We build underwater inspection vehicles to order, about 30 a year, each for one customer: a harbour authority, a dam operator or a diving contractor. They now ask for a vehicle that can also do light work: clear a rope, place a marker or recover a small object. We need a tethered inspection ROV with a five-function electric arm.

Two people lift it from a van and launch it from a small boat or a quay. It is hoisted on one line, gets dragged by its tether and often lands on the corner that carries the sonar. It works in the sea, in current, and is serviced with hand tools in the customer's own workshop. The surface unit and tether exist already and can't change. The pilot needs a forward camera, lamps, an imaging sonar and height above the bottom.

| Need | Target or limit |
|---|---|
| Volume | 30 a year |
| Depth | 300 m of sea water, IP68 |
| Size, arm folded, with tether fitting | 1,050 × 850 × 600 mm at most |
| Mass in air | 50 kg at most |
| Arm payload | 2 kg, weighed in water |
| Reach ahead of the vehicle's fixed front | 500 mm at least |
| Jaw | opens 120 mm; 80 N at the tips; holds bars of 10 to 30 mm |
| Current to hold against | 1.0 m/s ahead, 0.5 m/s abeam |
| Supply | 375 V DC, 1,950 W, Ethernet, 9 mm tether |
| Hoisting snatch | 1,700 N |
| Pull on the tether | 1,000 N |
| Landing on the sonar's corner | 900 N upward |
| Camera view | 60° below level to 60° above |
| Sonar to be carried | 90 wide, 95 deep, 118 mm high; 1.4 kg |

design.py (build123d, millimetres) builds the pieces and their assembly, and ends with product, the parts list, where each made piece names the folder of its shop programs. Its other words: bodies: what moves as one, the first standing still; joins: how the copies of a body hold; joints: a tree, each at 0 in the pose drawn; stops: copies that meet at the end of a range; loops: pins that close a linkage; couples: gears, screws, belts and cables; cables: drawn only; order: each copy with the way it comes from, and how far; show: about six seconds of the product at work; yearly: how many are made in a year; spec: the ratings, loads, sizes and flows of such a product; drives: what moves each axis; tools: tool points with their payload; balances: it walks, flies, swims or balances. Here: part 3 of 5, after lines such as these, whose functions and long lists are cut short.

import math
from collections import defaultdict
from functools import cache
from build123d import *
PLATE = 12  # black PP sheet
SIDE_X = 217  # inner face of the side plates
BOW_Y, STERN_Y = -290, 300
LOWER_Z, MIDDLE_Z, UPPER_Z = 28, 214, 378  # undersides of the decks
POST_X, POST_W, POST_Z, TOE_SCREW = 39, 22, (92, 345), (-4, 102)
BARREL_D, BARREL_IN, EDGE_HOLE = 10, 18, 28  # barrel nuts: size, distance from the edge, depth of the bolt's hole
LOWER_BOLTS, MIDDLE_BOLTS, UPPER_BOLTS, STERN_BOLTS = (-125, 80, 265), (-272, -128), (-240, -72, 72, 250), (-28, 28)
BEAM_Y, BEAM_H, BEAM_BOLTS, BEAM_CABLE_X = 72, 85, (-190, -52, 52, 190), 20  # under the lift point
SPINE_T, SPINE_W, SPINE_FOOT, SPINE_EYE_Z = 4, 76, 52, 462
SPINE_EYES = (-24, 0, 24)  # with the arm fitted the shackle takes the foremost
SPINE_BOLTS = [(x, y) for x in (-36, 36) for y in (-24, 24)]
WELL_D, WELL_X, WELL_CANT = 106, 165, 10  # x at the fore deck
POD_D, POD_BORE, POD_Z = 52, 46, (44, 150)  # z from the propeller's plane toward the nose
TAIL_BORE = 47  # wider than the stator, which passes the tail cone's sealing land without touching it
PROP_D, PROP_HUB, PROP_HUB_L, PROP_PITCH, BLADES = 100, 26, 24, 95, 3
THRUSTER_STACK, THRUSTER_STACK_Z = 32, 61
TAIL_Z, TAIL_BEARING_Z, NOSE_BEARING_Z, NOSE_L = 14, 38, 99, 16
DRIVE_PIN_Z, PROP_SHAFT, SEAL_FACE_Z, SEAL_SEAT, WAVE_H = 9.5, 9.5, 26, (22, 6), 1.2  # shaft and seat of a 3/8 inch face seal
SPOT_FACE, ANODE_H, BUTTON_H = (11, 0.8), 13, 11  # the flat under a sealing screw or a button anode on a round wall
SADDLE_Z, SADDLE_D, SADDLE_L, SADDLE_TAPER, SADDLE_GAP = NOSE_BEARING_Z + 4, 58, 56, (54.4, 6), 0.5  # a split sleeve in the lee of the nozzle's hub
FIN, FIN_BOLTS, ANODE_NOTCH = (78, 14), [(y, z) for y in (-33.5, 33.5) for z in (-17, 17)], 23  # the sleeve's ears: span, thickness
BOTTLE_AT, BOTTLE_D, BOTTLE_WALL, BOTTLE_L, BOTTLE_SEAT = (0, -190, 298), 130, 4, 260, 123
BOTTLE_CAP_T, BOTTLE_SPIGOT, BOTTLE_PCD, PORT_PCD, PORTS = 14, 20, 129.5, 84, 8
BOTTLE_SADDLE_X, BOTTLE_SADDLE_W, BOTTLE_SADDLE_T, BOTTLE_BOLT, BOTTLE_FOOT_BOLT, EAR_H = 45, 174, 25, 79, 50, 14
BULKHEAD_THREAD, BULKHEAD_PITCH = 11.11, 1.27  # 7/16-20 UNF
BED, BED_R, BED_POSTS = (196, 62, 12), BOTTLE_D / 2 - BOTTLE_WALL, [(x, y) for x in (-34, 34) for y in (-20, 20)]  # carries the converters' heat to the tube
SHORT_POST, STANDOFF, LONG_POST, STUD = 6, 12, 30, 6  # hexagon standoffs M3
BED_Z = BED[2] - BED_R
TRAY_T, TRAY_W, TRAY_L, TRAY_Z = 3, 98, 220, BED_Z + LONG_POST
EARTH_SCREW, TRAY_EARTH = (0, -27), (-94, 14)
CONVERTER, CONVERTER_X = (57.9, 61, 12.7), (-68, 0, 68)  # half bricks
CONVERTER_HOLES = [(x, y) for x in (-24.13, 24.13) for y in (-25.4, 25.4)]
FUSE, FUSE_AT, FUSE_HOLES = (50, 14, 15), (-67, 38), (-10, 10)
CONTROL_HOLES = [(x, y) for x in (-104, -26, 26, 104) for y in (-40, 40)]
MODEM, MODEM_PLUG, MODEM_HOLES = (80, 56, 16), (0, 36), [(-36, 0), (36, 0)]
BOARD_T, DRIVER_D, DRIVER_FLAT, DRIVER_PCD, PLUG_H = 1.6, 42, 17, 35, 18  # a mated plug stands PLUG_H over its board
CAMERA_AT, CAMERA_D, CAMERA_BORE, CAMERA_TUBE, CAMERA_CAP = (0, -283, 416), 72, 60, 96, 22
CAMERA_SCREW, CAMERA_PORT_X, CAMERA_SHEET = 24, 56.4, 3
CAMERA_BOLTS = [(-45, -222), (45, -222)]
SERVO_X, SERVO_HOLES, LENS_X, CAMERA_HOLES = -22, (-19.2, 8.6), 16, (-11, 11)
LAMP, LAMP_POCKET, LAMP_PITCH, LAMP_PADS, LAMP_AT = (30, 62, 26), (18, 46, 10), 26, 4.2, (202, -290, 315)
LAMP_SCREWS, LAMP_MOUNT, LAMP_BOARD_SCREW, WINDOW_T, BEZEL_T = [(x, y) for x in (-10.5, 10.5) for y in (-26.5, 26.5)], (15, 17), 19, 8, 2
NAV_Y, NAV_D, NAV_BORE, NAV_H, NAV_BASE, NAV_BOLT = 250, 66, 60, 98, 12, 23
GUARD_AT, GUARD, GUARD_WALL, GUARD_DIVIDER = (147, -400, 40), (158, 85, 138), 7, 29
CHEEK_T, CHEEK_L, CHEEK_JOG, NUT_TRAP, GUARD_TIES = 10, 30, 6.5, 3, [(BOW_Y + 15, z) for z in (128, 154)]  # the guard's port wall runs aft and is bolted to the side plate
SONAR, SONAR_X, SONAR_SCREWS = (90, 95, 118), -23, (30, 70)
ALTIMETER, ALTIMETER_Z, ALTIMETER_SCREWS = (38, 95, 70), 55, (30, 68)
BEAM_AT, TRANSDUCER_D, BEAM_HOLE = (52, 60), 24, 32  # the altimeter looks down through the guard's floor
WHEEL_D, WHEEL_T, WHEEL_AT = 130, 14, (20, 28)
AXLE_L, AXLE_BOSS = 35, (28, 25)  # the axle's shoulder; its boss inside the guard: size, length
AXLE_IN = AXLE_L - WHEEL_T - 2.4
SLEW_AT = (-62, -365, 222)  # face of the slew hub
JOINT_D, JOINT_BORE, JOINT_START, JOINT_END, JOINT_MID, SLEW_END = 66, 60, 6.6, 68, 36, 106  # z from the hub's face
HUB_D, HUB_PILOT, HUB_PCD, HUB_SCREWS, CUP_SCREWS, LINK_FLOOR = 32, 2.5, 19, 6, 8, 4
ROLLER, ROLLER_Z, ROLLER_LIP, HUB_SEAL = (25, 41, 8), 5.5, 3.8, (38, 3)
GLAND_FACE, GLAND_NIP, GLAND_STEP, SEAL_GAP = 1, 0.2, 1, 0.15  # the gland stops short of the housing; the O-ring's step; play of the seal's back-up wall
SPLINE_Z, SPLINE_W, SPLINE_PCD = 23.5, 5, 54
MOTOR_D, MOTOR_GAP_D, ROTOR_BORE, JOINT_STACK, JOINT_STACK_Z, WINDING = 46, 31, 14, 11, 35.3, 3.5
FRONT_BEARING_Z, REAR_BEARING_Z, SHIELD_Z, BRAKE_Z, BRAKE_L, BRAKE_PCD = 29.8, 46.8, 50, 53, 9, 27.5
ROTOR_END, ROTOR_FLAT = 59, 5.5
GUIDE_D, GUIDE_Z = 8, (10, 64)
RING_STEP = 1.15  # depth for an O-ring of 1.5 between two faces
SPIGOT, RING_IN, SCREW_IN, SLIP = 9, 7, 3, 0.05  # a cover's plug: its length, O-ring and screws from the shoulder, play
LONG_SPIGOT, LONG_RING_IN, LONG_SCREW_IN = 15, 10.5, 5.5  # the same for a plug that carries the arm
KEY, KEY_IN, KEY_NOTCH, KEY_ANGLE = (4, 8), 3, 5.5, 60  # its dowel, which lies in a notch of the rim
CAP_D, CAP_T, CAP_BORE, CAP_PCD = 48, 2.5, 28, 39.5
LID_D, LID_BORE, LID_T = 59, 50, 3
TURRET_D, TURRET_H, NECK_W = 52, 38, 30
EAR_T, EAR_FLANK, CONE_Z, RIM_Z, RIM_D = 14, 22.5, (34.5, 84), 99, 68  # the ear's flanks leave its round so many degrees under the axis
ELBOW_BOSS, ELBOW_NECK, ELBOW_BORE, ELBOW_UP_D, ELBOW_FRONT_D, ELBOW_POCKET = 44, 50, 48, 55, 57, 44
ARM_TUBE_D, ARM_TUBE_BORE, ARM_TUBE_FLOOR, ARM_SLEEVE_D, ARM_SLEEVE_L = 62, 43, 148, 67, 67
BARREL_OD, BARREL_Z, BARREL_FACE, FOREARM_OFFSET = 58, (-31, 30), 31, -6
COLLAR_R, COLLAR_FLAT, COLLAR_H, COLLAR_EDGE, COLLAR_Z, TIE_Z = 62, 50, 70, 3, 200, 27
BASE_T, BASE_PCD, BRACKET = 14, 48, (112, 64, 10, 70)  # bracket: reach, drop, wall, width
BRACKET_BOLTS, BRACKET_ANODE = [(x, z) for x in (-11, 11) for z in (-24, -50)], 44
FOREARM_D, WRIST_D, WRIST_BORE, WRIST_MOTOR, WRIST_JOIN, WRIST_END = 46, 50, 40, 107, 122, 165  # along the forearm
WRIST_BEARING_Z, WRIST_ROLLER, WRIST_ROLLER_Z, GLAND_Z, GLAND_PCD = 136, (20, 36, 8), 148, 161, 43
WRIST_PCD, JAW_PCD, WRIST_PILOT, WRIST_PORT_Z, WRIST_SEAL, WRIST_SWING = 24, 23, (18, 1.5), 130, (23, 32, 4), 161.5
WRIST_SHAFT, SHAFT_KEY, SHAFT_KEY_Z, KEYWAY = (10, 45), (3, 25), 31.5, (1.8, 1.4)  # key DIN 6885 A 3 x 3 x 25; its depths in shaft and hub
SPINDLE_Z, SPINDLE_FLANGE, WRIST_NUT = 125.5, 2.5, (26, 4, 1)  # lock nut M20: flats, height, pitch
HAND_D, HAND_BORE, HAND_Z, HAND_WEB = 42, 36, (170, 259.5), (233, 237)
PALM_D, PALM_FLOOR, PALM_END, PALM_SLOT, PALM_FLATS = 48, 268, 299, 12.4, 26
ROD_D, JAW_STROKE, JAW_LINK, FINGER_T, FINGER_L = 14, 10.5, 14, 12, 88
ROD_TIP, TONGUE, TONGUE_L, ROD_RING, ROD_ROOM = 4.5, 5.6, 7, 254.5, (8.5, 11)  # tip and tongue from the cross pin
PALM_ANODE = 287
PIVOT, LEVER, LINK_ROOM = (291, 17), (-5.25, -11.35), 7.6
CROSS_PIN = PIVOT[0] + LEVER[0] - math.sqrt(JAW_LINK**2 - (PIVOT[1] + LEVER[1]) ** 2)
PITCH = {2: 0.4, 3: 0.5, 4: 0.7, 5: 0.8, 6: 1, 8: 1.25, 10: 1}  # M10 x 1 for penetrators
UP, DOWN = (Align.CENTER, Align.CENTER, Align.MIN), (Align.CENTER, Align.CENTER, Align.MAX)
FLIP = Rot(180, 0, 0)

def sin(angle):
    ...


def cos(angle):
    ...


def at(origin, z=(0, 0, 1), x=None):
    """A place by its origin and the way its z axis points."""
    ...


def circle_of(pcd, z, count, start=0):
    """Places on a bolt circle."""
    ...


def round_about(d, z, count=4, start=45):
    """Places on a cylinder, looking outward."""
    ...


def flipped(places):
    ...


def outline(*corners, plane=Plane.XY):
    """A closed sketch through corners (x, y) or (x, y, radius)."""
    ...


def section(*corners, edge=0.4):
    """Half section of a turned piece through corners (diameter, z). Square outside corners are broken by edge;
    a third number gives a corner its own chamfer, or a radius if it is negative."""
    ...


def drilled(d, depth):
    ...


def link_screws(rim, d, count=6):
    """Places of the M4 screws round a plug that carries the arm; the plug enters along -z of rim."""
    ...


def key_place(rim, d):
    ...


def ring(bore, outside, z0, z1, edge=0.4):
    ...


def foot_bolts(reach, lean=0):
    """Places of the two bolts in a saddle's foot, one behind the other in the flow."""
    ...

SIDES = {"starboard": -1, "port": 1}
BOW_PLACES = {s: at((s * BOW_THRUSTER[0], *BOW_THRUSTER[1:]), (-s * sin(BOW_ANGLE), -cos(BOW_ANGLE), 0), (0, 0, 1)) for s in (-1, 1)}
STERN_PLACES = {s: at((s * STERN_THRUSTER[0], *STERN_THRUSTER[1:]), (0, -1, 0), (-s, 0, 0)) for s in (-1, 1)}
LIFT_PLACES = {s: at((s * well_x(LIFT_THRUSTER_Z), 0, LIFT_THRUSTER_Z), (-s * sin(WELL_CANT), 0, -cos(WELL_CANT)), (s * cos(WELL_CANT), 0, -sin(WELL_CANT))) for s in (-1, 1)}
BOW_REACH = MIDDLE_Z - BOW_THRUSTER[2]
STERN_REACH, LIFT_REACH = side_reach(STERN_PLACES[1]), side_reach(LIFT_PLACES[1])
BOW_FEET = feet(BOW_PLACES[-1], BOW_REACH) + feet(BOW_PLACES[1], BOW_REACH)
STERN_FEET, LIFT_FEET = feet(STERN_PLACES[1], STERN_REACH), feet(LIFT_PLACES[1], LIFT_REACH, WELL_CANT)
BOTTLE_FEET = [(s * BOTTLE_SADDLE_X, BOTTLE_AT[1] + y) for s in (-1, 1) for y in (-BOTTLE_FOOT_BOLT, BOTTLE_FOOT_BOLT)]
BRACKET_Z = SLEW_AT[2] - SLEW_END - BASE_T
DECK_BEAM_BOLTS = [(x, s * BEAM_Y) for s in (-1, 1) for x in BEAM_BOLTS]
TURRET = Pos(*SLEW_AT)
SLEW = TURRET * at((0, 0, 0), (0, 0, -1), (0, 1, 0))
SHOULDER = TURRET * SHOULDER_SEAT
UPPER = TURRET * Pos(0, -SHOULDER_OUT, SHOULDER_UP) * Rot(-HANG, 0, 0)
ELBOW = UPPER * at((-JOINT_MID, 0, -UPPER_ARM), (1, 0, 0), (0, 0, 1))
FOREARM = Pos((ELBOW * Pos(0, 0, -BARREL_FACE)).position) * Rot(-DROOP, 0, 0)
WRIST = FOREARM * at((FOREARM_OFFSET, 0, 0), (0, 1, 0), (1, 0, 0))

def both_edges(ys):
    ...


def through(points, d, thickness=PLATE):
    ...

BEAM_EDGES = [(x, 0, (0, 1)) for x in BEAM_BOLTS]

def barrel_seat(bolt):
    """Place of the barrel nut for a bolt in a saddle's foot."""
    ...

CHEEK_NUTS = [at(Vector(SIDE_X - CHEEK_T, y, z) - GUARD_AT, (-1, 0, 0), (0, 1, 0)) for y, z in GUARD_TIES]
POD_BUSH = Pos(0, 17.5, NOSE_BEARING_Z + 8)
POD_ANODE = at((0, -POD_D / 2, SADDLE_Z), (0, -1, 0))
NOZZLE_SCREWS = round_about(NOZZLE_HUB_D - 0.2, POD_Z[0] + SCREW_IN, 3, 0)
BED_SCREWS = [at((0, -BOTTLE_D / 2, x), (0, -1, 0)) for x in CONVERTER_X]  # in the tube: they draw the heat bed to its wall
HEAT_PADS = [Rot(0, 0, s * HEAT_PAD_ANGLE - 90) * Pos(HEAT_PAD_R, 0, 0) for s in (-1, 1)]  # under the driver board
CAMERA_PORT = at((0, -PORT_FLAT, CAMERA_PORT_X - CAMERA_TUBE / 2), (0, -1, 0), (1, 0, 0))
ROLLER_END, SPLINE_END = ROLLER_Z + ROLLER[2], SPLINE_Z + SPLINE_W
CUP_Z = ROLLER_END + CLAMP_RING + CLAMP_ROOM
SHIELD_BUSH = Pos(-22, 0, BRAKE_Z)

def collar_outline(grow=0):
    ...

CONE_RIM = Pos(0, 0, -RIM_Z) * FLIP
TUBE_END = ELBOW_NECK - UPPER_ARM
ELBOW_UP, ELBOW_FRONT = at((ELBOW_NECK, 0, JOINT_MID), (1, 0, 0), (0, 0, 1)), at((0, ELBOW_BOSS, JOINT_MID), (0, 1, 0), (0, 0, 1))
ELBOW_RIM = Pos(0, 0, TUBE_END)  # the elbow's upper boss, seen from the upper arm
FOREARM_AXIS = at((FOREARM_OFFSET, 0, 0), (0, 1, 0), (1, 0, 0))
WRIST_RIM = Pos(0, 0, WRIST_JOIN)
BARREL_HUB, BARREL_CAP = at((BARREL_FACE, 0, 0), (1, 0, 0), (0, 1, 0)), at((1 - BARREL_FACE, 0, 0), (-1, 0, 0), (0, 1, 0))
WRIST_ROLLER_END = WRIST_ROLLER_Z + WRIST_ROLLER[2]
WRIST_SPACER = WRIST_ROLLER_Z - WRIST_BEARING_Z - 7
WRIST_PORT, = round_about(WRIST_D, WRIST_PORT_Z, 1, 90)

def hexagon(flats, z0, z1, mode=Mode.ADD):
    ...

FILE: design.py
def make_fuse_holder():
    with BuildPart() as holder:
        Box(*FUSE, align=DOWN)
        with Locations((0, 0, -FUSE[2])):
            Box(FUSE[0] - 10, 1, 2, mode=Mode.SUBTRACT)  # the lid's grip
        with Locations(*[(x, 0) for x in FUSE_HOLES]):
            drilled(3, 4)
    return holder.part


def make_stator_stack(length):
    with BuildPart() as stack:
        add(ring(MOTOR_GAP_D, MOTOR_D, 0, length, 0.3))
        with PolarLocations(MOTOR_GAP_D / 2, 12):
            Box(2.4, 1.2, length, align=UP, mode=Mode.SUBTRACT)
    return stack.part


def make_stator_windings(length):
    with BuildPart() as windings:
        for z in (-WINDING, length):
            add(ring(MOTOR_GAP_D + 2.6, MOTOR_D - 3.2, z, z + WINDING, 0.8))
        with Locations((0, 0, -WINDING), (0, 0, length + WINDING)):
            with PolarLocations((MOTOR_D + MOTOR_GAP_D) / 4, 12):
                Box(8, 0.8, WINDING * 1.5, mode=Mode.SUBTRACT)
    return windings.part


def make_motor_rotor(length):
    with BuildPart() as rotor:
        add(ring(ROTOR_BORE, MOTOR_GAP_D - 1, 0, length, 0))
        with PolarLocations(MOTOR_GAP_D / 2, 14):
            Box(6, 0.5, length, align=UP, mode=Mode.SUBTRACT)
    return rotor.part


def make_roller_outer_ring(bore, outside, width):
    pitch = (bore + outside) / 2
    with BuildPart() as race:
        revolve(section((pitch + 0.2, 0), (outside, 0), (outside, width), (pitch + 0.2, width), (pitch + 0.2, width - 1.9), (pitch + 4.4, width / 2), (pitch + 0.2, 1.9)), Axis.Z)
    return race.part


def make_roller_inner_ring(bore, outside, width):
    """The row of crossed rollers is the ridge on this ring."""
    land = (bore + outside) / 2 - 0.8
    with BuildPart() as race:
        revolve(section((bore, 0), (land, 0), (land, 1.9), (land + 0.5, 1.9), (land + 4.7, width / 2, 0), (land + 0.5, width - 1.9), (land, width - 1.9), (land, width), (bore, width)), Axis.Z)
    return race.part


def make_circular_spline():
    with BuildPart() as spline:
        add(ring(43.3, JOINT_BORE, SPLINE_Z, SPLINE_END, 0.5))
        with Locations(*circle_of(SPLINE_PCD, SPLINE_END, 12)):
            drilled(3.5, SPLINE_W)
    return spline.part


def make_flexspline():
    z = CUP_Z
    with BuildPart() as cup:
        revolve(section((11, z), (28, z), (28, z + 2), (40, z + 2), (42.4, z + 3.2), (42.4, SPLINE_Z - 0.5), (42.9, SPLINE_Z), (42.9, SPLINE_END), (41.4, SPLINE_END), (41.4, z + 3.5), (39.6, z + 2.6), (28, z + 2.6), (28, z + 4), (11, z + 4)), Axis.Z)
        with Locations(*circle_of(HUB_PCD, z + 4, CUP_SCREWS, 22.5)):
            drilled(3.5, 4)
    return cup.part


def flatted_bore():
    with BuildSketch() as shape:
        Circle(6.02)
        split(bisect_by=Plane.YZ.offset(ROTOR_FLAT + 0.02), keep=Keep.BOTTOM)
    extrude(shape.sketch, JOINT_END, mode=Mode.SUBTRACT)


def make_wave_generator():
    z0, z1 = SPLINE_Z, SPLINE_END - 0.3
    with BuildPart() as plug:
        revolve(section((0, z0), (41, z0), (41, z1), (38, z1), (38, z1 - 1.5), (33, z1 - 1.5), (33, z1), (0, z1), edge=0.3), Axis.Z)
        flatted_bore()
    return plug.part


def make_brake_body():
    z = BRAKE_Z
    with BuildPart() as brake:
        revolve(section((23.5, z), (33, z), (33, z + BRAKE_L), (10, z + BRAKE_L), (10, z + 6.5), (16, z + 6.5), (16, z + 2.4), (23.5, z + 2.4)), Axis.Z)
        with Locations(*circle_of(BRAKE_PCD, z + BRAKE_L, 3, 60)):
            drilled(2.2, BRAKE_L)
    return brake.part


def make_brake_disc():
    z = BRAKE_Z
    with BuildPart() as disc:
        revolve(section((0, z + 0.1), (23, z + 0.1), (23, z + 2.3), (15.4, z + 2.3), (15.4, ROTOR_END), (0, ROTOR_END), edge=0.2), Axis.Z)
        flatted_bore()
    return disc.part


def make_encoder_ring():
    return ring(GUIDE_D + SLIP, 15, GUIDE_Z[1] - 1.7, GUIDE_Z[1], 0.2)


def make_encoder_reader():
    z = BRAKE_Z + BRAKE_L
    with BuildPart() as reader:
        add(ring(16, 33, z, z + 1, 0))
        with Locations((10.5, 0, z + 1)):
            Box(4, 5, 1, align=UP)
        with Locations(*circle_of(BRAKE_PCD, z + 1, 3, 60)):
            drilled(2.2, 1)
    return reader.part


def gear_motor(d, length, pcd, shaft):
    """Its face lies on z = 0, the case below."""
    with BuildPart() as case:
        revolve(section((0, -length), (d - 2, -length, 1), (d - 2, -0.45 * length), (d, -0.45 * length), (d, 0), (shaft + 0.1, 0), (shaft + 0.1, -8), (shaft + 4.2, -8), (shaft + 4.2, -11.2), (0, -11.2)), Axis.Z)
        with Locations(*circle_of(pcd, 0, 4, 45)):
            drilled(3, 6)
    return case.part


def gear_motor_shaft(d, length):
    with BuildPart() as shaft:
        revolve(section((0, -11.1), (d + 4, -11.1), (d + 4, -8.1), (d, -8.1), (d, length, 0.6), (0, length)), Axis.Z)
    return shaft.part


def make_wrist_motor():
    with BuildPart() as case:
        add(gear_motor(32, 85, WRIST_PCD, WRIST_SHAFT[0]))  # with its brake; the barrel's driver board ends 1 behind it
        add(ring(WRIST_SHAFT[0] + 0.1, WRIST_PILOT[0], 0, WRIST_PILOT[1], 0))
    return case.part


KEY_SEAT = at((WRIST_SHAFT[0] / 2 - KEYWAY[0], 0, SHAFT_KEY_Z), (1, 0, 0), (0, 0, 1))


def make_shaft_key():
    with BuildPart() as key:
        with BuildSketch():
            SlotOverall(*SHAFT_KEY[::-1])
        extrude(amount=SHAFT_KEY[0])
    return key.part


def make_wrist_motor_shaft():
    with BuildPart() as shaft:
        add(gear_motor_shaft(*WRIST_SHAFT))
        add(KEY_SEAT * make_shaft_key(), mode=Mode.SUBTRACT)
    return shaft.part


def make_wrist_nut():
    flats, height, _ = WRIST_NUT
    with BuildPart() as nut:
        hexagon(flats, 0, height)
        Cylinder(WRIST_ROLLER[0] / 2, height, align=UP, mode=Mode.SUBTRACT)
    return nut.part


def make_jaw_motor():
    return gear_motor(28, 52, JAW_PCD, 8)


def make_jaw_screw():
    return gear_motor_shaft(8, 24)


def make_sealing_screw(length):
    with BuildPart() as screw:
        revolve(section((0, -length), (5, -length), (5, 0), (9.5, 0), (9.5, 0.8), (6, 2.4), (0, 2.4)), Axis.Z)
        hexagon(3, 0.4, 2.4, Mode.SUBTRACT)
    return screw.part


def make_cable_tie():
    with BuildPart() as tie:
        extrude(collar_outline(1.2), 2.4, both=True)
        with Locations((COLLAR_R * cos(60), COLLAR_R * sin(60), 0)):
            Box(9, 8, 7, rotation=(0, 0, 60))
        extrude(collar_outline(), 4, both=True, mode=Mode.SUBTRACT)
    return tie.part


def make_penetrator():
    with BuildPart() as gland:
        hexagon(14, 0, 6)
        revolve(section((0, -8), (10, -8), (10, 0), (12, 6), (8, 16), (0, 16)), Axis.Z)
        Cylinder(2.3, 40, mode=Mode.SUBTRACT)  # the cores are potted in here
    return gland.part


def make_bulkhead_socket(keys=1):
    with BuildPart() as socket:
        hexagon(19, 0, 7)
        revolve(section((0, -12.7), (BULKHEAD_THREAD, -12.7), (BULKHEAD_THREAD, 0), (15.5, 7), (15.5, 15), (0, 15)), Axis.Z)
        with Locations(*circle_of(14, 15, keys, 30 * (keys > 1))):
            Box(3, 2.4, 8, align=DOWN, mode=Mode.SUBTRACT)  # keyway
    return socket.part


def make_cable_plug(keys=1):
    with BuildPart() as plug:
        revolve(section((15.1, 7.5), (20, 7.5), (20, 19, 1), (14, 20), (9, 28), (0, 28), (0, 15), (15.1, 15)), Axis.Z)
        with Locations(*circle_of(14, 15, keys, 30 * (keys > 1))):
            Box(2.8, 2.2, 7, align=DOWN)  # key
    return plug.part


def port_insert(height):
    with BuildPart() as insert:
        hexagon(17, 0, 6)
        revolve(section((0, -12), (BULKHEAD_THREAD, -12), (BULKHEAD_THREAD, 0), (14, 6), (14, height, 1), (0, height)), Axis.Z)
    return insert.part


def make_vacuum_plug():
    return port_insert(10)


def make_depth_sensor():
    return port_insert(16)


def make_anode():
    with BuildPart() as anode:
        revolve(section((5.5, 0), (40, 0), (36, ANODE_H, -3), (5.5, ANODE_H)), Axis.Z)
    return anode.part


def make_button_anode():
    with BuildPart() as anode:
        revolve(section((4.5, 0), (10, 0), (10, 1), (22, 1), (19, BUTTON_H, -2), (4.5, BUTTON_H)), Axis.Z)
    return anode.part


def make_converter():
    with BuildPart() as brick:
        Box(*CONVERTER, align=UP)
        through(CONVERTER_HOLES, 3.3, CONVERTER[2])
    return brick.part


def make_modem():
    with BuildPart() as modem:
        Box(MODEM[0], MODEM[1], BOARD_T, align=UP)
        Box(MODEM[0] / 2, MODEM[1] - 6, MODEM[2], align=UP)
        through(MODEM_HOLES, 3.2, BOARD_T)
    return modem.part


def make_attitude_sensor():
    with BuildPart() as sensor:
        Cylinder(23, BOARD_T, align=UP)
        Box(24, 32, 14, align=UP)
        through([(s * DRIVER_PCD / 2, 0) for s in (-1, 1)], 3.2, BOARD_T)
    return sensor.part


def make_camera():
    with BuildPart() as camera:
        with Locations((0, 1, 0)):
            Box(32, 22, 32)
        with Locations(at((0, -10, 0), (0, -1, 0))):
            Cylinder(11, 6, align=UP)
            Cylinder(8.5, 15, align=UP)
        with Locations(at((0, -25, 0), (0, -1, 0))):
            drilled(13, 1)
        with Locations(*[at((x, 12, 0), (0, 1, 0)) for x in CAMERA_HOLES]):
            drilled(2, 5)
    return camera.part


def make_servo():
    middle = sum(SERVO_HOLES) / 2
    with BuildPart() as case:
        with Locations((middle, 0, -15.9)):
            Box(22.8, 12.2, 22.7, align=UP)
        with Locations((middle, 0, 0)):
            Box(32.3, 12.2, 2.5, align=UP)
        Cylinder(5.8, 10.8, align=UP)
        through([(x, 0) for x in SERVO_HOLES], 2.2, 2.5)
        add(ring(0, 4.9, 6, 10.8, 0), mode=Mode.SUBTRACT)
        add(ring(0, 7.2, 6, 8.2, 0), mode=Mode.SUBTRACT)
    return case.part

def make_servo_output():
    with BuildPart() as output:
        revolve(section((0, 6.1), (7, 6.1), (7, 8.1), (4.8, 8.1), (4.8, 13.8), (0, 13.8), edge=0.2), Axis.Z)
        with Locations((0, 0, 13.8)):
            drilled(2, 4.5)
    return output.part


def make_sonar():
    w, depth, h = SONAR
    with BuildPart() as sonar:
        extrude(outline((-w / 2, 0, 3), (w / 2, 0, 3), (w / 2, h, 34), (-w / 2, h, 34), plane=Plane.XZ), depth, dir=(0, 1, 0))
        with Locations(*[Pos(0, y - 8, 0) * FLIP for y in SONAR_SCREWS]):
            drilled(6, 11)
        with Locations((0, depth - 8, h)):
            Cylinder(7, 8, align=UP)
    return sonar.part


def make_sonar_window():
    with BuildPart() as window:
        with Locations((0, -1.4, 33)):
            Box(SONAR[0] - 14, 2.8, 38)
        with Locations(*[(0, -2.8, z) for z in (27, 39)]):
            Box(SONAR[0], 2, 2.5, mode=Mode.SUBTRACT)
    return window.part


def make_altimeter():
    w, depth, h = ALTIMETER
    with BuildPart() as unit:
        extrude(outline((-w, 0, 4), (0, 0, 4), (0, h, 4), (-w, h, 4), plane=Plane.XZ), depth, dir=(0, 1, 0))
        with Locations(*[(-w / 2, 0, z) for z in (12, h - 20)]):
            Box(w, 2, 2.5, mode=Mode.SUBTRACT)
        with Locations(*[at((0, y - 8, 52), (1, 0, 0)) for y in ALTIMETER_SCREWS]):
            drilled(5, 11)
        with Locations((-15, depth - 8, h)):
            Cylinder(7, 5.5, align=UP)
        with Locations((BEAM_AT[0] + GUARD_WALL - GUARD[0] / 2, BEAM_AT[1] - 8, 0)):
            Cylinder(TRANSDUCER_D / 2, 12, align=DOWN)
    return unit.part


def make_shoulder_screw():
    with BuildPart() as screw:
        revolve(section((0, -18), (8, -18, 0.8), (8, 0), (10, 0, 0), (10, AXLE_L), (16, AXLE_L), (16, AXLE_L + 5), (0, AXLE_L + 5)), Axis.Z)
        hexagon(5, AXLE_L + 1.6, AXLE_L + 5, Mode.SUBTRACT)
    return screw.part


def make_shackle_bow():
    with BuildPart() as bow:
        with BuildLine(Plane.XZ) as path:
            FilletPolyline((-12, 6), (-12, 34), (12, 34), (12, 6), radius=11)
        with BuildSketch(Plane.XY.offset(6)):
            with Locations((-12, 0)):
                Circle(3.8)
        sweep(path=path.line)
        with Locations(at((-12, 0, 0), (1, 0, 0)), at((12, 0, 0), (1, 0, 0))):
            Cylinder(10, 8)
            Cylinder(5, 8, mode=Mode.SUBTRACT)
    return bow.part


def make_shackle_pin():
    with BuildPart() as pin:
        revolve(section((0, -32), (10, -32, 1), (10, 0), (14, 0), (14, 4), (0, 4)), Axis.Z)
    return pin.part


def make_tether_grip():
    with BuildPart() as grip:
        hexagon(30, 0, 10)
        revolve(section((0, -30), (20, -30, 1), (20, 0), (28, 10), (28, 36), (13, 90), (0, 90)), Axis.Z)
    return grip.part


def make_grip_nut():
    with BuildPart() as nut:
        hexagon(30, 0, 8)
        Cylinder(10, 8, align=UP, mode=Mode.SUBTRACT)
    return nut.part


def make_washer(m):
    return ring(m + 0.4, 2 * m, 0, 1.6, 0)


def make_spacer():
    return ring(2.2, 4, 0, SERVO_X + CAMERA_TUBE / 2 - SPIGOT, 0)


# ---- Where each copy sits, which body it moves with, and when it goes in
PLACES, BODIES, JOINS = defaultdict(list), defaultdict(list, frame=[]), []
X, Y, Z = Vector(1, 0, 0), Vector(0, 1, 0), Vector(0, 0, 1)


def numbers(vector, digits=3):
    return [round(v, digits) + 0 for v in vector]


def axis_of(place):
    return numbers(Plane(place).z_dir, 6)


class Bench:
    """A sub-assembly with coordinates of its own, and the steps that build it."""

    def __init__(self, name, frame=Location(), body="frame"):
        self.name, self.frame, self.body, self.steps = name, frame, body, []

    def aside(self, name, place=Location(), body=None):
        return Bench(f"{self.name} {name}", self.frame * place, body or self.body)

    def copy(self, piece, place=Location(), body=None):
        PLACES[piece].append(self.frame * place)
        BODIES[body or self.body].append(name := f"{piece}-{len(PLACES[piece])}")
        return name

    def step(self, copies, way, travel, **how):
        turned = (Location((0, 0, 0), self.frame.orientation) * Pos(way)).position
        self.steps.append({"put": copies, "from": numbers(turned, 6), "travel": travel, **how} if self.steps else {"put": copies})

    def fit(self, piece, place=Location(), way=Z, travel=120, body=None, **joins):
        """Puts one copy in; press=copy or glue=copy says what holds it."""
        name = self.copy(piece, place, body)
        self.step([name], way, travel)
        JOINS.extend([name, other, kind] for kind, other in joins.items())
        return name

    def drive(self, piece, places, travel=60, body=None, **joins):
        """Puts in screws, nuts or pins, each along its own axis."""
        ways, names = defaultdict(list), []
        for place in places:
            names.append(self.copy(piece, place, body))
            ways[tuple(axis_of(place))].append(names[-1])
        for way, copies in ways.items():
            self.step(copies, Vector(way), travel)
        JOINS.extend([name, other, kind] for kind, other in joins.items() for name in names)
        return names

    def unit(self, parts, place, way, travel=120):
        """Puts in the parts (piece, body) of one bought unit together."""
        names = [self.copy(piece, place, body) for piece, body in parts]
        self.step(names, way, travel)
        return names

    def take(self, bench, way, travel=150):
        self.steps.append({"group": bench.name, "steps": bench.steps})
        self.step([f"@{bench.name}"], way, travel) if len(self.steps) > 1 else self.steps.append({"put": [f"@{bench.name}"]})

    def bearing(self, size, place, way, housing, shaft_body):
        outer, inner = self.unit([(f"Bearing {size} outer ring", None), (f"Bearing {size} inner ring", shaft_body)], place, way)
        JOINS.append([outer, housing, "press"])
        return inner

    def on_shaft(self, size, place, way, shaft, housing_body):
        """Presses a bearing on by its inner ring; gives the outer ring, which slides into its seat later."""
        outer, inner = self.unit([(f"Bearing {size} outer ring", housing_body), (f"Bearing {size} inner ring", None)], place, way)
        JOINS.append([inner, shaft, "press"])
        return outer

    def key(self, rim, outside, plug):
        self.drive("Dowel 4x8", [key_place(rim, outside) * Pos(0, 0, -KEY[1])], 20, press=plug)

    def anode(self, place, button=False):
        piece, screw, height = ("Button anode", "Button screw M4x16", BUTTON_H) if button else ("Anode", "Cap screw M5x20", ANODE_H)
        self.drive(piece, [place], 40)
        self.drive(screw, [place * Pos(0, 0, height)], 40)

    def earth(self, place):
        self.drive("Ring terminal", [place])
        self.drive("Button screw M4x8", [place * Pos(0, 0, 0.75)])

    def o_ring(self, bore, place, way=Z, cord=1.5):
        return self.fit(f"O-ring {bore}x{cord}", place, way, 40)

    def barrel_nuts(self, edges, thickness=PLATE):
        self.drive(f"Barrel nut {thickness}", [at((x - way[0] * BARREL_IN, y - way[1] * BARREL_IN, thickness), Z, (*way, 0)) for x, y, way in edges], 30)

    def boards(self, place, piece, *heights, holes=((-DRIVER_PCD / 2, 0), (DRIVER_PCD / 2, 0))):
        """A stack of boards on standoffs of those heights, rising along the z axis of place."""
        for height in heights:
            self.drive(f"Standoff {height}", [place * Pos(x, y, 0) for x, y in holes])
            self.fit(piece, place * Pos(0, 0, height), Plane(place).z_dir)
            place = place * Pos(0, 0, height + BOARD_T)
        self.drive("Cap screw M3x5", [place * Pos(x, y, 0) for x, y in holes])

    def cooled_driver(self, place):
        """A driver board close over a plug, with two self-adhesive thermal pads squeezed between them."""
        self.drive("Thermal pad", [place * pad for pad in HEAT_PADS], glue=self.first)
        self.boards(place, "Driver board", SHORT_POST)

    def bush(self, place, housing, length=2.5):
        self.drive(f"Cable bush {length}", [place], glue=housing)

    def connectors(self, places, socket="Bulkhead socket", plug="Cable plug"):
        sockets = self.drive(socket, places)
        JOINS.extend([*pair, "press"] for pair in zip(self.drive(plug, places, 30), sockets))  # pushed on and held by a screwed sleeve

    def cap(self, place):
        way = Plane(place).z_dir
        self.o_ring(CAP_BORE, place * Pos(0, 0, -RING_STEP / 2), way)
        name = self.fit("Hub cap", place, way, 40)
        self.drive("Countersunk screw M3x6", [place * p for p in circle_of(CAP_PCD, CAP_T, 4, 45)], 30)
        return name

    def plug(self, name, piece, bore, place=Location(), way=1, ring_in=RING_IN):
        """Starts a group with a plug and its O-ring; the plug's shoulder lies at z = 0 of place."""
        bench = self.aside(name, place)
        bench.first = bench.fit(piece)
        bench.o_ring(bore - 2.5, Pos(0, 0, -way * ring_in), -way * Z)
        return bench


JOINTS, DRIVES, COUPLES, LOOPS = [], [], [], []


def hinge(name, on, moves, place, swing=None, **more):
    JOINTS.append({"name": name, "type": "hinge", "on": on, "moves": moves, "at": numbers(place.position), "axis": axis_of(place), **({"range": swing} if swing else {}), **more})


def build_thruster(name, place, propeller, torque=0.75, rpm=3000):
    shaft_body = f"{name} propeller"
    bench = Bench(f"{name} thruster", place)
    pod = bench.fit("Thruster pod")
    bench.bush(POD_BUSH, pod, 8)
    bench.anode(POD_ANODE * Pos(0, 0, -SPOT_FACE[1]), button=True)
    stator, _ = bench.unit([("Thruster stator", None), ("Thruster windings", None)], Pos(0, 0, THRUSTER_STACK_Z), -Z)
    spindle = bench.aside("shaft", body=shaft_body)
    shaft = spindle.fit("Thruster shaft")
    rotor = spindle.fit("Thruster rotor", Pos(0, 0, THRUSTER_STACK_Z), glue=shaft)
    nose_ring = spindle.on_shaft(6900, Pos(0, 0, NOSE_BEARING_Z), Z, shaft, "frame")  # locates the shaft
    spindle.on_shaft(6900, Pos(0, 0, TAIL_BEARING_Z), -Z, shaft, "frame")
    bench.take(spindle, -Z)
    end = bench.aside("tail")
    tail = end.fit("Tail cone")
    end.fit("Wave washer", Pos(0, 0, TAIL_BEARING_Z - WAVE_H))
    end.fit("Seal seat", Pos(0, 0, SEAL_FACE_Z), -Z, press=tail)
    end.o_ring(TAIL_BORE - 2.5, Pos(0, 0, POD_Z[0] + RING_IN))
    bench.take(end, -Z)
    bench.fit("Shaft seal", Pos(0, 0, SEAL_FACE_Z), -Z, body=shaft_body, press=shaft)
    bench.drive("Dowel 3x20", [at((-10, 0, DRIVE_PIN_Z), X)], 40, shaft_body, press=shaft)
    bench.fit("Nozzle", way=-Z)
    bench.drive("Button screw M3x12", NOZZLE_SCREWS)
    bench.fit(propeller, way=-Z, body=shaft_body)
    bench.drive("Washer M8", [Pos(0, 0, -PROP_HUB_L / 2) * FLIP], 40, shaft_body)
    bench.drive("Lock nut M8", [Pos(0, 0, -PROP_HUB_L / 2 - 1.6) * FLIP], 40, shaft_body)
    nose = bench.plug("nose", "Nose cap", POD_BORE, Pos(0, 0, POD_Z[1]))
    nose.drive("Penetrator", [Pos(0, 0, NOSE_L)])
    nose.cooled_driver(Rot(0, 0, 90) * Pos(0, 0, -SPIGOT) * FLIP)
    bench.take(nose, Z, 60)
    bench.drive("Button screw M3x8", round_about(POD_D, POD_Z[1] - SCREW_IN, 3, 0))
    JOINS.extend([[stator, pod, "glue"], [nose_ring, pod, "glue"]])
    hinge(name, "frame", shaft_body, place)
    DRIVES.append({"joint": name, "by": [stator, rotor], "rated": torque, "peak": 0.85, "speed": 6 * rpm})  # the peak is the driver's 9 A
    bench.first = pod
    return bench


def stand_saddle(bench, name, piece, place, bolts, way):
    """Sets a saddle, with the barrel nuts in its pylon, on its plate."""
    foot = bench.aside(name, place * Pos(0, 0, SADDLE_Z))
    seat = foot.fit(piece)
    foot.drive(f"Barrel nut {PLATE}", [barrel_seat(bolt) for bolt in bolts], 30)
    bench.take(foot, way, 120)
    return seat


def clamp_in(bench, thruster, seat):
    """Lays a thruster in its saddle and screws the clamp over it."""
    place = bench.frame.inverse() * thruster.frame * Pos(0, 0, SADDLE_Z)
    away = -Plane(place).x_dir
    bench.take(thruster, away, 160)
    bench.fit("Pod clamp", place, away, 60, clamp=thruster.first)
    bench.drive("Tapping screw 4x20", [place * at((-FIN[1] / 2, y, z), -X) for y, z in FIN_BOLTS], 45)
    JOINS.append([seat, thruster.first, "clamp"])


def build_joint(name, frame, seat, housing_piece, housing_place, fixed, moving, swing, **more):
    """A strain wave joint in its housing. seat is the place of the link on the hub."""
    bench, rotor_body = Bench(f"{name} joint", frame, fixed), f"{name} rotor"
    housing = bench.first = bench.fit(housing_piece, frame.inverse() * housing_place)
    turn = frame.inverse() * seat
    output = bench.aside("hub", turn, moving)
    hub = output.fit("Output hub")
    output.unit([("Roller bearing outer ring", fixed), ("Roller bearing inner ring", None)], Pos(0, 0, ROLLER_Z), Z, 40)
    output.drive("Clamp ring", [Pos(0, 0, ROLLER_END)], 30)
    tube = output.fit("Guide tube", glue=hub)
    output.drive("Dowel 3x10", flipped(circle_of(HUB_PCD, 3.6, 2, 30)), 20, press=hub)
    bench.take(output, -Z)
    bench.o_ring(ROLLER[1], Pos(0, 0, JOINT_START + (GLAND_STEP - GLAND_NIP) / 2), -Z)
    front = bench.aside("gland")
    gland = front.fit("Seal gland")
    front.fit("Hub seal", Pos(0, 0, GLAND_FACE), -Z, press=gland)
    bench.take(front, -Z, 40)
    bench.drive("Countersunk screw M3x10", flipped(circle_of(SPLINE_PCD, GLAND_FACE, 6)), 30)
    flexspline = bench.fit("Flexspline", turn, body=moving)
    bench.drive("Cap screw M3x10", [turn * p for p in circle_of(HUB_PCD, CUP_Z + 4, CUP_SCREWS, 22.5)], 100, moving)
    bench.fit("Circular spline")
    motor = bench.aside("motor")
    carrier = motor.fit("Motor carrier")
    stator, _ = motor.unit([("Joint stator", None), ("Joint windings", None)], Pos(0, 0, JOINT_STACK_Z), Z)
    spindle = motor.aside("shaft", body=rotor_body)
    shaft = spindle.fit("Rotor shaft")
    rotor = spindle.fit("Joint rotor", Pos(0, 0, JOINT_STACK_Z), glue=shaft)
    front_ring = spindle.on_shaft(6801, Pos(0, 0, FRONT_BEARING_Z), -Z, shaft, fixed)  # locates the shaft
    spindle.on_shaft(6801, Pos(0, 0, REAR_BEARING_Z), Z, shaft, fixed)
    motor.take(spindle, Z, 60)
    rear = motor.aside("shield")
    shield = rear.fit("End shield")
    rear.bush(SHIELD_BUSH, shield)
    motor.take(rear, Z, 40)
    generator = motor.fit("Wave generator", way=-Z, body=rotor_body, glue=shaft)
    bench.take(motor, Z)
    bench.drive("Cap screw M3x35", circle_of(SPLINE_PCD, BRAKE_Z, 6, 30), 100)
    _, disc = bench.unit([("Brake body", None), ("Brake disc", rotor_body)], Location(), Z)
    _, target = bench.unit([("Encoder reader", None), ("Encoder ring", moving)], Location(), Z)
    bench.drive("Cap screw M2x12", circle_of(BRAKE_PCD, BRAKE_Z + BRAKE_L + 1, 3, 60), 70)
    bench.fit("Tube liner", body=moving, glue=tube)
    JOINS.extend([[stator, carrier, "glue"], [front_ring, carrier, "glue"], [disc, shaft, "glue"], [target, tube, "glue"]])
    hinge(name, fixed, moving, frame, swing, **more)
    hinge(rotor_body, fixed, rotor_body, frame)
    COUPLES.append({"follows": rotor_body, "drive": name, "ratio": -120, "between": [generator, flexspline], "unit": True})
    DRIVES.append({"joint": name, "by": [stator, rotor], "rated": 23, "peak": 37, "speed": 30, "brake": True})  # 0.28 N m x 120 x 0.7; the peak is the reducer's
    return bench


def on_arm(arm, name, frame, body):
    """Goes on with the arm's own steps, in the coordinates of one of its links."""
    bench = Bench(name, frame, body)
    bench.steps = arm.steps
    return bench


def close_joint(arm, joint):
    bench = on_arm(arm, joint.name, joint.frame, joint.body)
    bench.take(bench.plug("cover", "Joint cover", JOINT_BORE, Pos(0, 0, JOINT_END)), Z, 40)
    bench.drive("Button screw M3x6", round_about(JOINT_D, JOINT_END - SCREW_IN), 25)


def bolt_link(arm, link, seat, cap, body):
    """Sets a link on a joint's hub, screws it down and caps the screws."""
    on, away = on_arm(arm, f"{link.name} on hub", Location(), body), -Plane(seat).z_dir
    on.o_ring(26, seat * Pos(0, 0, RING_STEP / 2 - HUB_PILOT), away)
    on.take(link, away, 200)
    on.drive("Low head screw M4x10", [seat * p for p in flipped(circle_of(HUB_PCD, -HUB_PILOT - LINK_FLOOR, HUB_SCREWS))], 80)
    on.cap(cap)


def build_hand():
    bench = Bench("hand", WRIST, "hand")
    body = bench.fit("Hand body")
    case, screw = bench.unit([("Jaw motor", None), ("Jaw lead screw", "lead screw")], Pos(0, 0, HAND_WEB[0]), -Z)
    bench.drive("Cap screw M3x8", circle_of(JAW_PCD, HAND_WEB[1], 4, 45))
    jaw = bench.aside("jaw")
    palm = jaw.fit("Palm")
    jaw.o_ring(HAND_BORE - 2.5, Pos(0, 0, HAND_Z[1] - RING_IN), -Z)
    piston = jaw.aside("rod", body="pushrod")
    rod = piston.fit("Pushrod")
    piston.o_ring(ROD_D - 2.5, Pos(0, 0, ROD_RING))
    nut = piston.fit("Jaw nut", way=-Z, travel=40)
    jaw.take(piston, -Z, 80)
    lever = Vector(PIVOT[1] + LEVER[1], 0, PIVOT[0] + LEVER[0])
    for side, turn in (("port", Location()), ("starboard", Rot(0, 0, 180))):
        half = jaw.aside(f"{side} finger", turn, f"{side} finger")
        finger = half.fit("Finger", at((PIVOT[1], 0, PIVOT[0]), Y, Z))
        half.fit("Dowel 4x12", at(lever - Y * 6, Y), Y, 30, press=finger)
        half.fit("Jaw link", at((0, 3, CROSS_PIN), Y, lever - Z * CROSS_PIN), Y, 30, f"{side} link")
        jaw.take(half, Plane(turn).x_dir, 80)
        jaw.drive("Dowel 5x26", [turn * at((PIVOT[1], -PALM_FLATS / 2, PIVOT[0]), Y)], 50, press=palm)
        hinge(f"{side} finger", "hand", f"{side} finger", WRIST * turn * at((PIVOT[1], 0, PIVOT[0]), Y), [0, 50])
        hinge(f"{side} link", "pushrod", f"{side} link", WRIST * turn * at((0, 4.5, CROSS_PIN), Y), [-8, 2])
        LOOPS.append({"between": [f"{side} link", f"{side} finger"], "at": numbers((WRIST * turn * Pos(lever + Y * 4.5)).position), "axis": axis_of(WRIST * at(lever, Y))})
    jaw.drive("Dowel 4x12", [at((0, -6, CROSS_PIN), Y)], 50, "pushrod", press=rod)
    jaw.anode(at((0, PALM_FLATS / 2, PALM_ANODE), Y), button=True)
    bench.take(jaw, Z, 60)
    bench.drive("Button screw M3x8", round_about(HAND_D, HAND_Z[1] - SCREW_IN), 25)
    JOINTS.append({"name": "jaw", "type": "slide", "on": "hand", "moves": "pushrod", "at": numbers((WRIST * Pos(0, 0, HAND_Z[1])).position), "axis": axis_of(WRIST), "range": [0, JAW_STROKE], "after": {"shoulder": 110}})
    hinge("lead screw", "hand", "lead screw", WRIST * Pos(0, 0, HAND_WEB[0]))
    COUPLES.append({"follows": "lead screw", "drive": "jaw", "ratio": -360 / PITCH[8], "between": [screw, nut]})
    DRIVES.append({"joint": "jaw", "by": [case, screw], "rated": 1800, "peak": 2000, "speed": 3.7})  # 100 N at the tips; 1.5 N m on M8 at a quarter's efficiency
    STOPS.extend([{"joint": "jaw", "at": 0, "between": ["Finger-1", "Finger-2"]}, {"joint": "jaw", "at": JAW_STROKE, "between": [nut, palm]}])
    return bench


def build_forearm():
    bench = Bench("forearm", FOREARM, "forearm")
    bench.bush(BARREL_HUB * Pos(0, 0, -HUB_PILOT - LINK_FLOOR) * FLIP, bench.fit("Forearm"), LINK_FLOOR)
    wrist = bench.aside("wrist", FOREARM_AXIS)
    housing = wrist.fit("Wrist housing")
    wrist.key(WRIST_RIM, FOREARM_D, housing)
    wrist.o_ring(WRIST_BORE - 2.5, Pos(0, 0, WRIST_JOIN - LONG_RING_IN), -Z)
    motor = wrist.aside("motor", Pos(0, 0, WRIST_MOTOR))
    case, shaft = motor.unit([("Wrist motor", None), ("Wrist motor shaft", "hand")], Location(), -Z)
    motor.drive("Shaft key", [KEY_SEAT], 20, "hand")
    wrist.take(motor, -Z)
    wrist.drive("Cap screw M3x20", circle_of(WRIST_PCD, WRIST_JOIN, 4, 45))
    cartridge = wrist.aside("spindle")
    spindle = cartridge.fit("Wrist spindle", body="hand")
    front = wrist.aside("gland")
    gland = front.fit("Wrist gland")
    front.o_ring(WRIST_ROLLER[1] - 2.5, Pos(0, 0, WRIST_ROLLER_END + 2.2), -Z)
    front.fit("Wrist seal", Pos(0, 0, WRIST_END) * FLIP, press=gland)
    cartridge.take(front, -Z, 60)
    cartridge.unit([("Wrist bearing outer ring", None), ("Wrist bearing inner ring", "hand")], Pos(0, 0, WRIST_ROLLER_Z), -Z)
    cartridge.fit("Wrist spacer", Pos(0, 0, WRIST_ROLLER_Z - WRIST_SPACER), -Z, body="hand")
    cartridge.unit([("Bearing 6804 outer ring", None), ("Bearing 6804 inner ring", "hand")], Pos(0, 0, WRIST_BEARING_Z), -Z)
    cartridge.fit("Wrist spacer", Pos(0, 0, WRIST_BEARING_Z - WRIST_SPACER), -Z, body="hand")
    cartridge.drive("Wrist nut", [Pos(0, 0, WRIST_BEARING_Z - WRIST_SPACER) * FLIP], body="hand")
    wrist.take(cartridge, Z, 60)
    wrist.drive("Button screw M3x10", circle_of(GLAND_PCD, WRIST_END, 6))
    wrist.drive("Sealing screw", [WRIST_PORT * Pos(0, 0, -SPOT_FACE[1])])
    wrist.fit(f"O-ring {HAND_BORE - 2.5}x1.5", Pos(0, 0, HAND_Z[0] + RING_IN), body="hand")
    wrist.take(build_hand(), Z, 60)
    wrist.drive("Button screw M3x6", round_about(HAND_D, HAND_Z[0] + SCREW_IN), 25, "hand")
    bench.take(wrist, Y)
    bench.drive("Button screw M4x8", link_screws(FOREARM_AXIS * WRIST_RIM, FOREARM_D, 4), 25)
    hinge("wrist", "forearm", "hand", WRIST * Pos(0, 0, WRIST_ROLLER_END), [-WRIST_SWING, WRIST_SWING], after={"shoulder": 110})
    STOPS.extend({"joint": "wrist", "at": s * WRIST_SWING, "between": [spindle, gland]} for s in (-1, 1))  # their lugs; the wrist homes on one
    DRIVES.append({"joint": "wrist", "by": [case, shaft], "rated": 8, "peak": 10, "speed": 60, "brake": True})
    return bench


def build_arm():
    """Each link is threaded while both its ends are open; the covers go on last."""
    turret_seat, cone_seat, barrel_seat = TURRET * FLIP, UPPER * at((JOINT_MID, 0, 0), -X, Y), FOREARM * BARREL_HUB
    slew = build_joint("slew", SLEW, turret_seat, "Slew housing", SLEW, "frame", "turret", [-60, 60], after={"shoulder": 110})
    base = slew.plug("base", "Arm base", JOINT_BORE, Pos(0, 0, SLEW_END) * FLIP, -1, LONG_RING_IN)
    base.key(FLIP, JOINT_D, base.first)
    base.cooled_driver(Pos(0, 0, SPIGOT))
    base.connectors([Pos(0, 0, -BASE_T) * FLIP])
    slew.take(base, Z, 60)
    slew.drive("Button screw M4x8", link_screws(Pos(0, 0, SLEW_END), JOINT_D), 25)
    arm = Bench("arm")
    foot = Pos(SLEW_AT[0], SLEW_AT[1], BRACKET_Z)
    arm.fit("Arm bracket", foot)
    arm.take(slew, Z)
    arm.drive("Cap screw M6x18", [foot * p for p in flipped(circle_of(BASE_PCD, -BRACKET[2], 4, 45))], 80)
    arm.anode(foot * Pos(0, BRACKET_ANODE, -BRACKET[2]) * FLIP)
    collar = Pos(SLEW_AT[0], SLEW_AT[1], COLLAR_Z)
    halves = [arm.fit("Collar half", collar, X, 80, glue=slew.first), arm.fit("Collar half", collar * Rot(0, 180, 0), -X, 80, glue=slew.first)]
    for z in (-TIE_Z, TIE_Z):
        arm.step([tie := arm.copy("Cable tie", collar * Pos(0, 0, z))], Z, 100, in_place="tied")
        JOINS.extend([tie, half, "tie"] for half in halves)
    shoulder = build_joint("shoulder", SHOULDER, cone_seat, "Turret", TURRET, "turret", "upper arm", [0, 120])
    bolt_link(arm, shoulder, turret_seat, TURRET * Pos(0, 0, TURRET_H), "turret")
    cone = Bench("cone", UPPER, "upper arm")
    cone.bush(at((JOINT_MID + HUB_PILOT + LINK_FLOOR, 0, 0), X), cone.fit("Cone link"), LINK_FLOOR)
    bolt_link(arm, cone, cone_seat, UPPER * at((JOINT_MID + EAR_T, 0, 0), X, Y), "upper arm")
    elbow = build_joint("elbow", ELBOW, barrel_seat, "Elbow housing", ELBOW, "upper arm", "forearm", [-150, 30], after={"shoulder": 110})
    elbow.bush(ELBOW_UP * Pos(0, 0, JOINT_D / 2 + 0.5 - ELBOW_NECK), elbow.first, 3.5)
    elbow.take(elbow.plug("lid", "Round lid", LID_BORE, ELBOW_FRONT), Y, 40)
    elbow.drive("Button screw M3x8", [ELBOW_FRONT * p for p in round_about(ELBOW_FRONT_D, -SCREW_IN)], 25)
    upper = Bench("upper arm", UPPER, "upper arm")
    tube = upper.fit("Arm tube")
    upper.key(ELBOW_RIM, ELBOW_UP_D, tube)
    upper.o_ring(ELBOW_BORE - 2.5, Pos(0, 0, TUBE_END - LONG_RING_IN), -Z)
    upper.take(elbow, -Z, 60)
    upper.drive("Button screw M4x10", link_screws(ELBOW_RIM, ELBOW_UP_D), 25)
    upper.fit("Arm sleeve", press=tube)
    upper.key(CONE_RIM, RIM_D, tube)
    upper.o_ring(JOINT_BORE - 2.5, Pos(0, 0, LONG_RING_IN - RIM_Z))
    upper.boards(Pos(0, 0, -ARM_TUBE_FLOOR), "Driver board", STANDOFF, LONG_POST)  # each is plugged up before it is lowered in
    rim = on_arm(arm, "rim", UPPER, "upper arm")
    rim.take(upper, -Z, 60)
    rim.drive("Button screw M4x8", link_screws(CONE_RIM, RIM_D), 15)
    bolt_link(arm, build_forearm(), barrel_seat, FOREARM * BARREL_CAP, "forearm")
    close_joint(arm, shoulder)
    close_joint(arm, elbow)
    barrel = on_arm(arm, "barrel", FOREARM, "forearm")
    lid = barrel.plug("lid", "Round lid", LID_BORE, Pos(0, 0, BARREL_Z[1]))
    lid.boards(Rot(0, 0, 90) * Pos(0, 0, -SPIGOT) * FLIP, "Driver board", STANDOFF)
    barrel.take(lid, Z, 60)
    for place, room in zip(round_about(BARREL_OD, BARREL_Z[1] - SCREW_IN), (50, 20, 20, 20)):  # the first comes in under the upper arm
        barrel.drive("Button screw M3x8", [place], room)
    return arm


CAP_PLACES = {s: Pos(*BOTTLE_AT) * at((s * BOTTLE_L / 2, 0, 0), X * s, Y * s) for s in (-1, 1)}
PORT_PLACES = circle_of(PORT_PCD, BOTTLE_CAP_T, PORTS, 22.5)
EARTH_PLACE = Pos(*EARTH_SCREW) * FLIP * Rot(0, 0, 180)
TRAY_EARTH_PLACE = Pos(*TRAY_EARTH, TRAY_Z) * FLIP * Rot(0, 0, 180)
BOTTLE = at(BOTTLE_AT, X, Y)
SENSOR_PORT, TETHER_PORT = {-1: 2, 1: 1}, 3  # the port of each cap that has no cable; the tether's, on the starboard cap


def build_chassis():
    bench, top = Bench("chassis", Pos(*BOTTLE_AT)), TRAY_Z + TRAY_T
    bench.fit("Heat bed")
    bench.drive("Converter", [Pos(x, 0, BED_Z) for x in CONVERTER_X])
    bench.drive("Cap screw M3x18", [Pos(x0 + x, y, BED_Z + CONVERTER[2]) for x0 in CONVERTER_X for x, y in CONVERTER_HOLES])
    bench.drive(f"Standoff {LONG_POST}", [Pos(x, y, BED_Z) for x, y in BED_POSTS])
    shelf = bench.aside("tray")
    shelf.fit("Tray", Pos(0, 0, TRAY_Z))
    shelf.fit("Fuse holder", Pos(*FUSE_AT, TRAY_Z), -Z, 40)
    shelf.drive("Cap screw M3x6", [Pos(FUSE_AT[0] + x, FUSE_AT[1], top) for x in FUSE_HOLES])
    shelf.earth(TRAY_EARTH_PLACE)
    bench.take(shelf, Z, 60)
    bench.drive("Cap screw M3x8", [Pos(x, y, top) for x, y in BED_POSTS])
    bench.drive(f"Standoff {STANDOFF}", [Pos(x, y, top) for x, y in MODEM_HOLES])
    bench.boards(Pos(0, 0, top), "Control board", STANDOFF, holes=CONTROL_HOLES)
    bench.boards(Pos(0, 0, top + STANDOFF + BOARD_T), "Tether modem", STANDOFF, holes=MODEM_HOLES)
    return bench


def build_bottle():
    bench = Bench("bottle")
    bench.first = bench.fit("Bottle tube", BOTTLE)
    bench.take(build_chassis(), -X, 300)
    bench.drive("Long sealing screw", [BOTTLE * place * Pos(0, 0, -SPOT_FACE[1]) for place in BED_SCREWS])
    for s, insert in ((-1, "Depth sensor"), (1, "Vacuum plug")):
        end = bench.aside(f"cap {insert.lower()}", CAP_PLACES[s])
        end.fit("Bottle cap")
        for z in (-6.5, -14.5):
            end.o_ring(BOTTLE_SEAT - 6, Pos(0, 0, z), -Z, 3.5)
        end.connectors([p for k, p in enumerate(PORT_PLACES) if k != SENSOR_PORT[s] and (s, k) != (-1, TETHER_PORT)])
        end.drive(insert, [PORT_PLACES[SENSOR_PORT[s]]])
        end.anode(Pos(0, 0, BOTTLE_CAP_T))
        if s < 0:
            end.connectors([PORT_PLACES[TETHER_PORT]], "Tether socket", "Tether plug")
            end.earth(EARTH_PLACE)
        bench.take(end, X * s, 80)
        bench.drive("Cap screw M3x20", [CAP_PLACES[s] * p for p in circle_of(BOTTLE_PCD, BOTTLE_CAP_T, 4)])
    return bench


def build_camera():
    bench = Bench("camera", Pos(*CAMERA_AT))
    bench.fit("Camera bracket")
    head = bench.aside("head")
    left, servo = at((-CAMERA_TUBE / 2, 0, 0), -X, Y), at((SERVO_X, 0, 0), X, Y)
    head.fit("Servo cap", left)
    head.o_ring(CAMERA_BORE - 2.5, left * Pos(0, 0, -RING_IN), X)
    head.drive("Spacer", [at((SPIGOT - CAMERA_TUBE / 2, y, 0), X) for y in SERVO_HOLES])
    case, output = head.unit([("Servo", None), ("Servo output", "cradle")], servo, X)
    head.drive("Cap screw M2x25", [servo * Pos(x, 0, 2.5) for x in SERVO_HOLES])
    cradle = head.fit("Camera cradle", way=X, travel=60, body="cradle", press=output)
    head.drive("Cap screw M2x6", [servo * Pos(0, 0, 17)], 90, "cradle")
    head.fit("Camera", Pos(LENS_X, 0, 0), -Y, 70, "cradle")
    head.drive("Cap screw M2x6", [at((LENS_X + x, 15, 0), Y) for x in CAMERA_HOLES], body="cradle")
    head.drive("Dowel 5x20", [at((CAMERA_TUBE / 2 - 2, 0, 0), X)], 40, "cradle", glue=cradle)
    head.fit("Camera tube", at((0, 0, 0), X), X)
    right = head.plug("cap", "Bearing cap", CAMERA_BORE, at((CAMERA_TUBE / 2, 0, 0), X, Y))
    right.bearing(625, Pos(0, 0, 13), -Z, right.first, "cradle")
    right.drive("Penetrator", [CAMERA_PORT])
    head.take(right, X, 60)
    bench.take(head, Z)
    bench.drive("Button screw M4x10", [at((s * (CAMERA_TUBE / 2 + CAMERA_CAP + CAMERA_SHEET), y, 0), X * s) for s in (-1, 1) for y in (-CAMERA_SCREW, CAMERA_SCREW)], 30)
    hinge("camera tilt", "frame", "cradle", at(CAMERA_AT, X), [-90, 90])
    DRIVES.append({"joint": "camera tilt", "by": [case, output], "rated": 0.06, "peak": 0.18, "speed": 45})
    return bench


LAMP_PLACES = {s: at((s * LAMP_AT[0], *LAMP_AT[1:]), -Y, X * s) for s in (-1, 1)}


def build_lamp(name, place):
    bench = Bench(f"{name} lamp", place)
    bench.fit("Lamp body")
    bench.drive("Penetrator", [Pos(0, 0, -LAMP[2]) * FLIP])
    bench.fit("Lamp board", Pos(0, 0, -LAMP_POCKET[2]))
    bench.drive("Cap screw M2x6", [Pos(0, s * LAMP_BOARD_SCREW, BOARD_T - LAMP_POCKET[2]) for s in (-1, 1)])
    bench.fit("Lamp O-ring", Pos(0, 0, -RING_STEP / 2))
    bench.fit("Lamp window")
    bench.fit("Lamp bezel", Pos(0, 0, WINDOW_T))
    bench.drive("Button screw M3x16", [Pos(x, y, WINDOW_T + BEZEL_T) for x, y in LAMP_SCREWS])
    return bench


def build_sonar():
    bench, wall = Bench("sonar", Pos(*GUARD_AT)), GUARD[0] / 2
    bench.fit("Sonar guard")
    bench.drive("Lock nut M6", [trap * Pos(0, 0, -NUT_TRAP) for trap in CHEEK_NUTS], 30)
    bench.unit([("Sonar", None), ("Sonar window", None)], Pos(SONAR_X, 8, GUARD_WALL), Y, 170)
    bench.drive("Flange screw M6x16", [Pos(SONAR_X, y, 0) * FLIP for y in SONAR_SCREWS])
    bench.fit("Fender wheel", at((wall, *WHEEL_AT), X), X, 40, "wheel")
    bench.drive("Shoulder screw", [at((wall - AXLE_IN, *WHEEL_AT), X)], 70)
    bench.drive("Lock nut M8", [at((wall - AXLE_BOSS[1], *WHEEL_AT), -X)], 12)
    bench.fit("Altimeter", Pos(wall - GUARD_WALL, 8, ALTIMETER_Z), -Y)
    bench.drive("Button screw M5x16", [at((wall, y, ALTIMETER_Z + 52), X) for y in ALTIMETER_SCREWS])
    hinge("fender wheel", "frame", "wheel", bench.frame * at((wall, *WHEEL_AT), X))
    return bench

def build_middle_deck():
    bench = Bench("middle deck")
    plate = bench.aside("plate", Pos(0, 0, MIDDLE_Z))
    plate.steps = bench.steps
    plate.fit("Middle deck")
    plate.barrel_nuts([*both_edges(MIDDLE_BOLTS), (POST_X, BOW_Y, (0, -1))])
    rings = [at((s * BOTTLE_SADDLE_X, *BOTTLE_AT[1:]), X, -Z) for s in (-1, 1)]
    saddles = [bench.fit("Bottle saddle", place) for place in rings]
    bench.drive("Flange screw M6x25", [Pos(x, y, MIDDLE_Z) * FLIP for x, y in BOTTLE_FEET])
    seats = {s: stand_saddle(bench, f"{side} saddle", "Bow saddle", BOW_PLACES[s], foot_bolts(BOW_REACH), -Z) for side, s in SIDES.items()}
    bench.drive("Flange screw M6x35", [Pos(p + Z * PLATE) for p in BOW_FEET])
    for side, s in SIDES.items():
        clamp_in(bench, build_thruster(f"{side} bow", BOW_PLACES[s], PROPELLERS[s]), seats[s])
    bottle = build_bottle()
    bench.take(bottle, Z)
    for place, seat in zip(rings, saddles):
        bench.fit("Bottle clamp", place, clamp=bottle.first)
        bench.drive("Cap screw M5x30", [place * at((-EAR_H, y, 0), -X) for y in (-BOTTLE_BOLT, BOTTLE_BOLT)], 80)
        JOINS.append([seat, bottle.first, "clamp"])
    return bench


def build_side(side, s):
    bench, inner, outer = Bench(f"{side} side"), s * SIDE_X, s * (SIDE_X + PLATE)
    plate = bench.aside("plate", at((min(inner, outer), 0, 0), X, Y))
    plate.steps = bench.steps
    plate.fit("Side plate")
    plate.barrel_nuts([(y, UPPER_Z, (0, 1)) for y in UPPER_BOLTS])
    stern = stand_saddle(bench, "stern saddle", "Stern saddle", STERN_PLACES[s], foot_bolts(STERN_REACH), X * s)
    bench.drive("Flange screw M6x35", [at((inner, p.Y, p.Z), -X * s) for p in STERN_FEET])
    lift = stand_saddle(bench, "lift saddle", "Lift saddle", LIFT_PLACES[s], foot_bolts(LIFT_REACH, WELL_CANT), -X * s)
    bench.drive("Flange screw M6x35", [at((outer, p.Y, p.Z), X * s) for p in LIFT_FEET])
    clamp_in(bench, build_thruster(f"{side} stern", STERN_PLACES[s], PROPELLERS[-s]), stern)
    clamp_in(bench, build_thruster(f"{side} lift", LIFT_PLACES[s], PROPELLERS[s], 0.55, 2570), lift)  # held to 5 A
    bench.take(build_lamp(side, LAMP_PLACES[s]), -Y, 80)
    bench.drive("Button screw M4x20", [at((outer, LAMP_AT[1] + LAMP_MOUNT[1], LAMP_AT[2] + z * LAMP_MOUNT[0]), X * s) for z in (-1, 1)])
    return bench


def build_upper_deck():
    bench = Bench("upper deck", Pos(0, 0, UPPER_Z))
    bench.fit("Upper deck")
    for turn in (0, 180):
        bench.fit("Lift spine", Rot(0, 0, turn), -Z)
    bench.take(build_camera(), -Y)
    bench.drive("Flange screw M6x25", [Pos(x, y, PLATE) for x, y in SPINE_BOLTS + CAMERA_BOLTS])
    bench.drive("Lock nut M6", [Pos(x, y, -SPINE_T) * FLIP for x, y in SPINE_BOLTS] + [Pos(x, y, -CAMERA_SHEET) * FLIP for x, y in CAMERA_BOLTS], 30)
    for name, s in (("fore", -1), ("after", 1)):
        bench.take(cross_member(f"{name} beam", "Lift beam", at((0, s * BEAM_Y + PLATE / 2, UPPER_Z), -Y, X), BEAM_EDGES, PLATE), -Z, 80)
    bench.drive("Flange screw M6x35", [Pos(x, y, PLATE) for x, y in DECK_BEAM_BOLTS])
    pin = at((16, SPINE_EYES[0], SPINE_EYE_Z + 1.5 - UPPER_Z), X)
    bench.fit("Shackle bow", Pos(pin.position - X * 16), body="shackle")
    bench.drive("Shackle pin", [pin], body="shackle")
    hinge("shackle", "frame", "shackle", bench.frame * pin, slack=True)
    pod = bench.plug("navigation pod", "Navigation base", NAV_BORE, Pos(0, NAV_Y, PLATE + NAV_BASE), -1)
    pod.drive("Penetrator", [Pos(0, 0, -NAV_BASE) * FLIP])
    pod.boards(Pos(0, 0, SPIGOT), "Attitude sensor", STANDOFF)
    pod.fit("Navigation pod")
    pod.drive("Button screw M3x8", round_about(NAV_D, SCREW_IN, 3, 90))
    bench.take(pod, Z, 60)
    bench.drive("Button screw M5x20", [Pos(s * NAV_BOLT, NAV_Y, 0) * FLIP for s in (-1, 1)])
    return bench
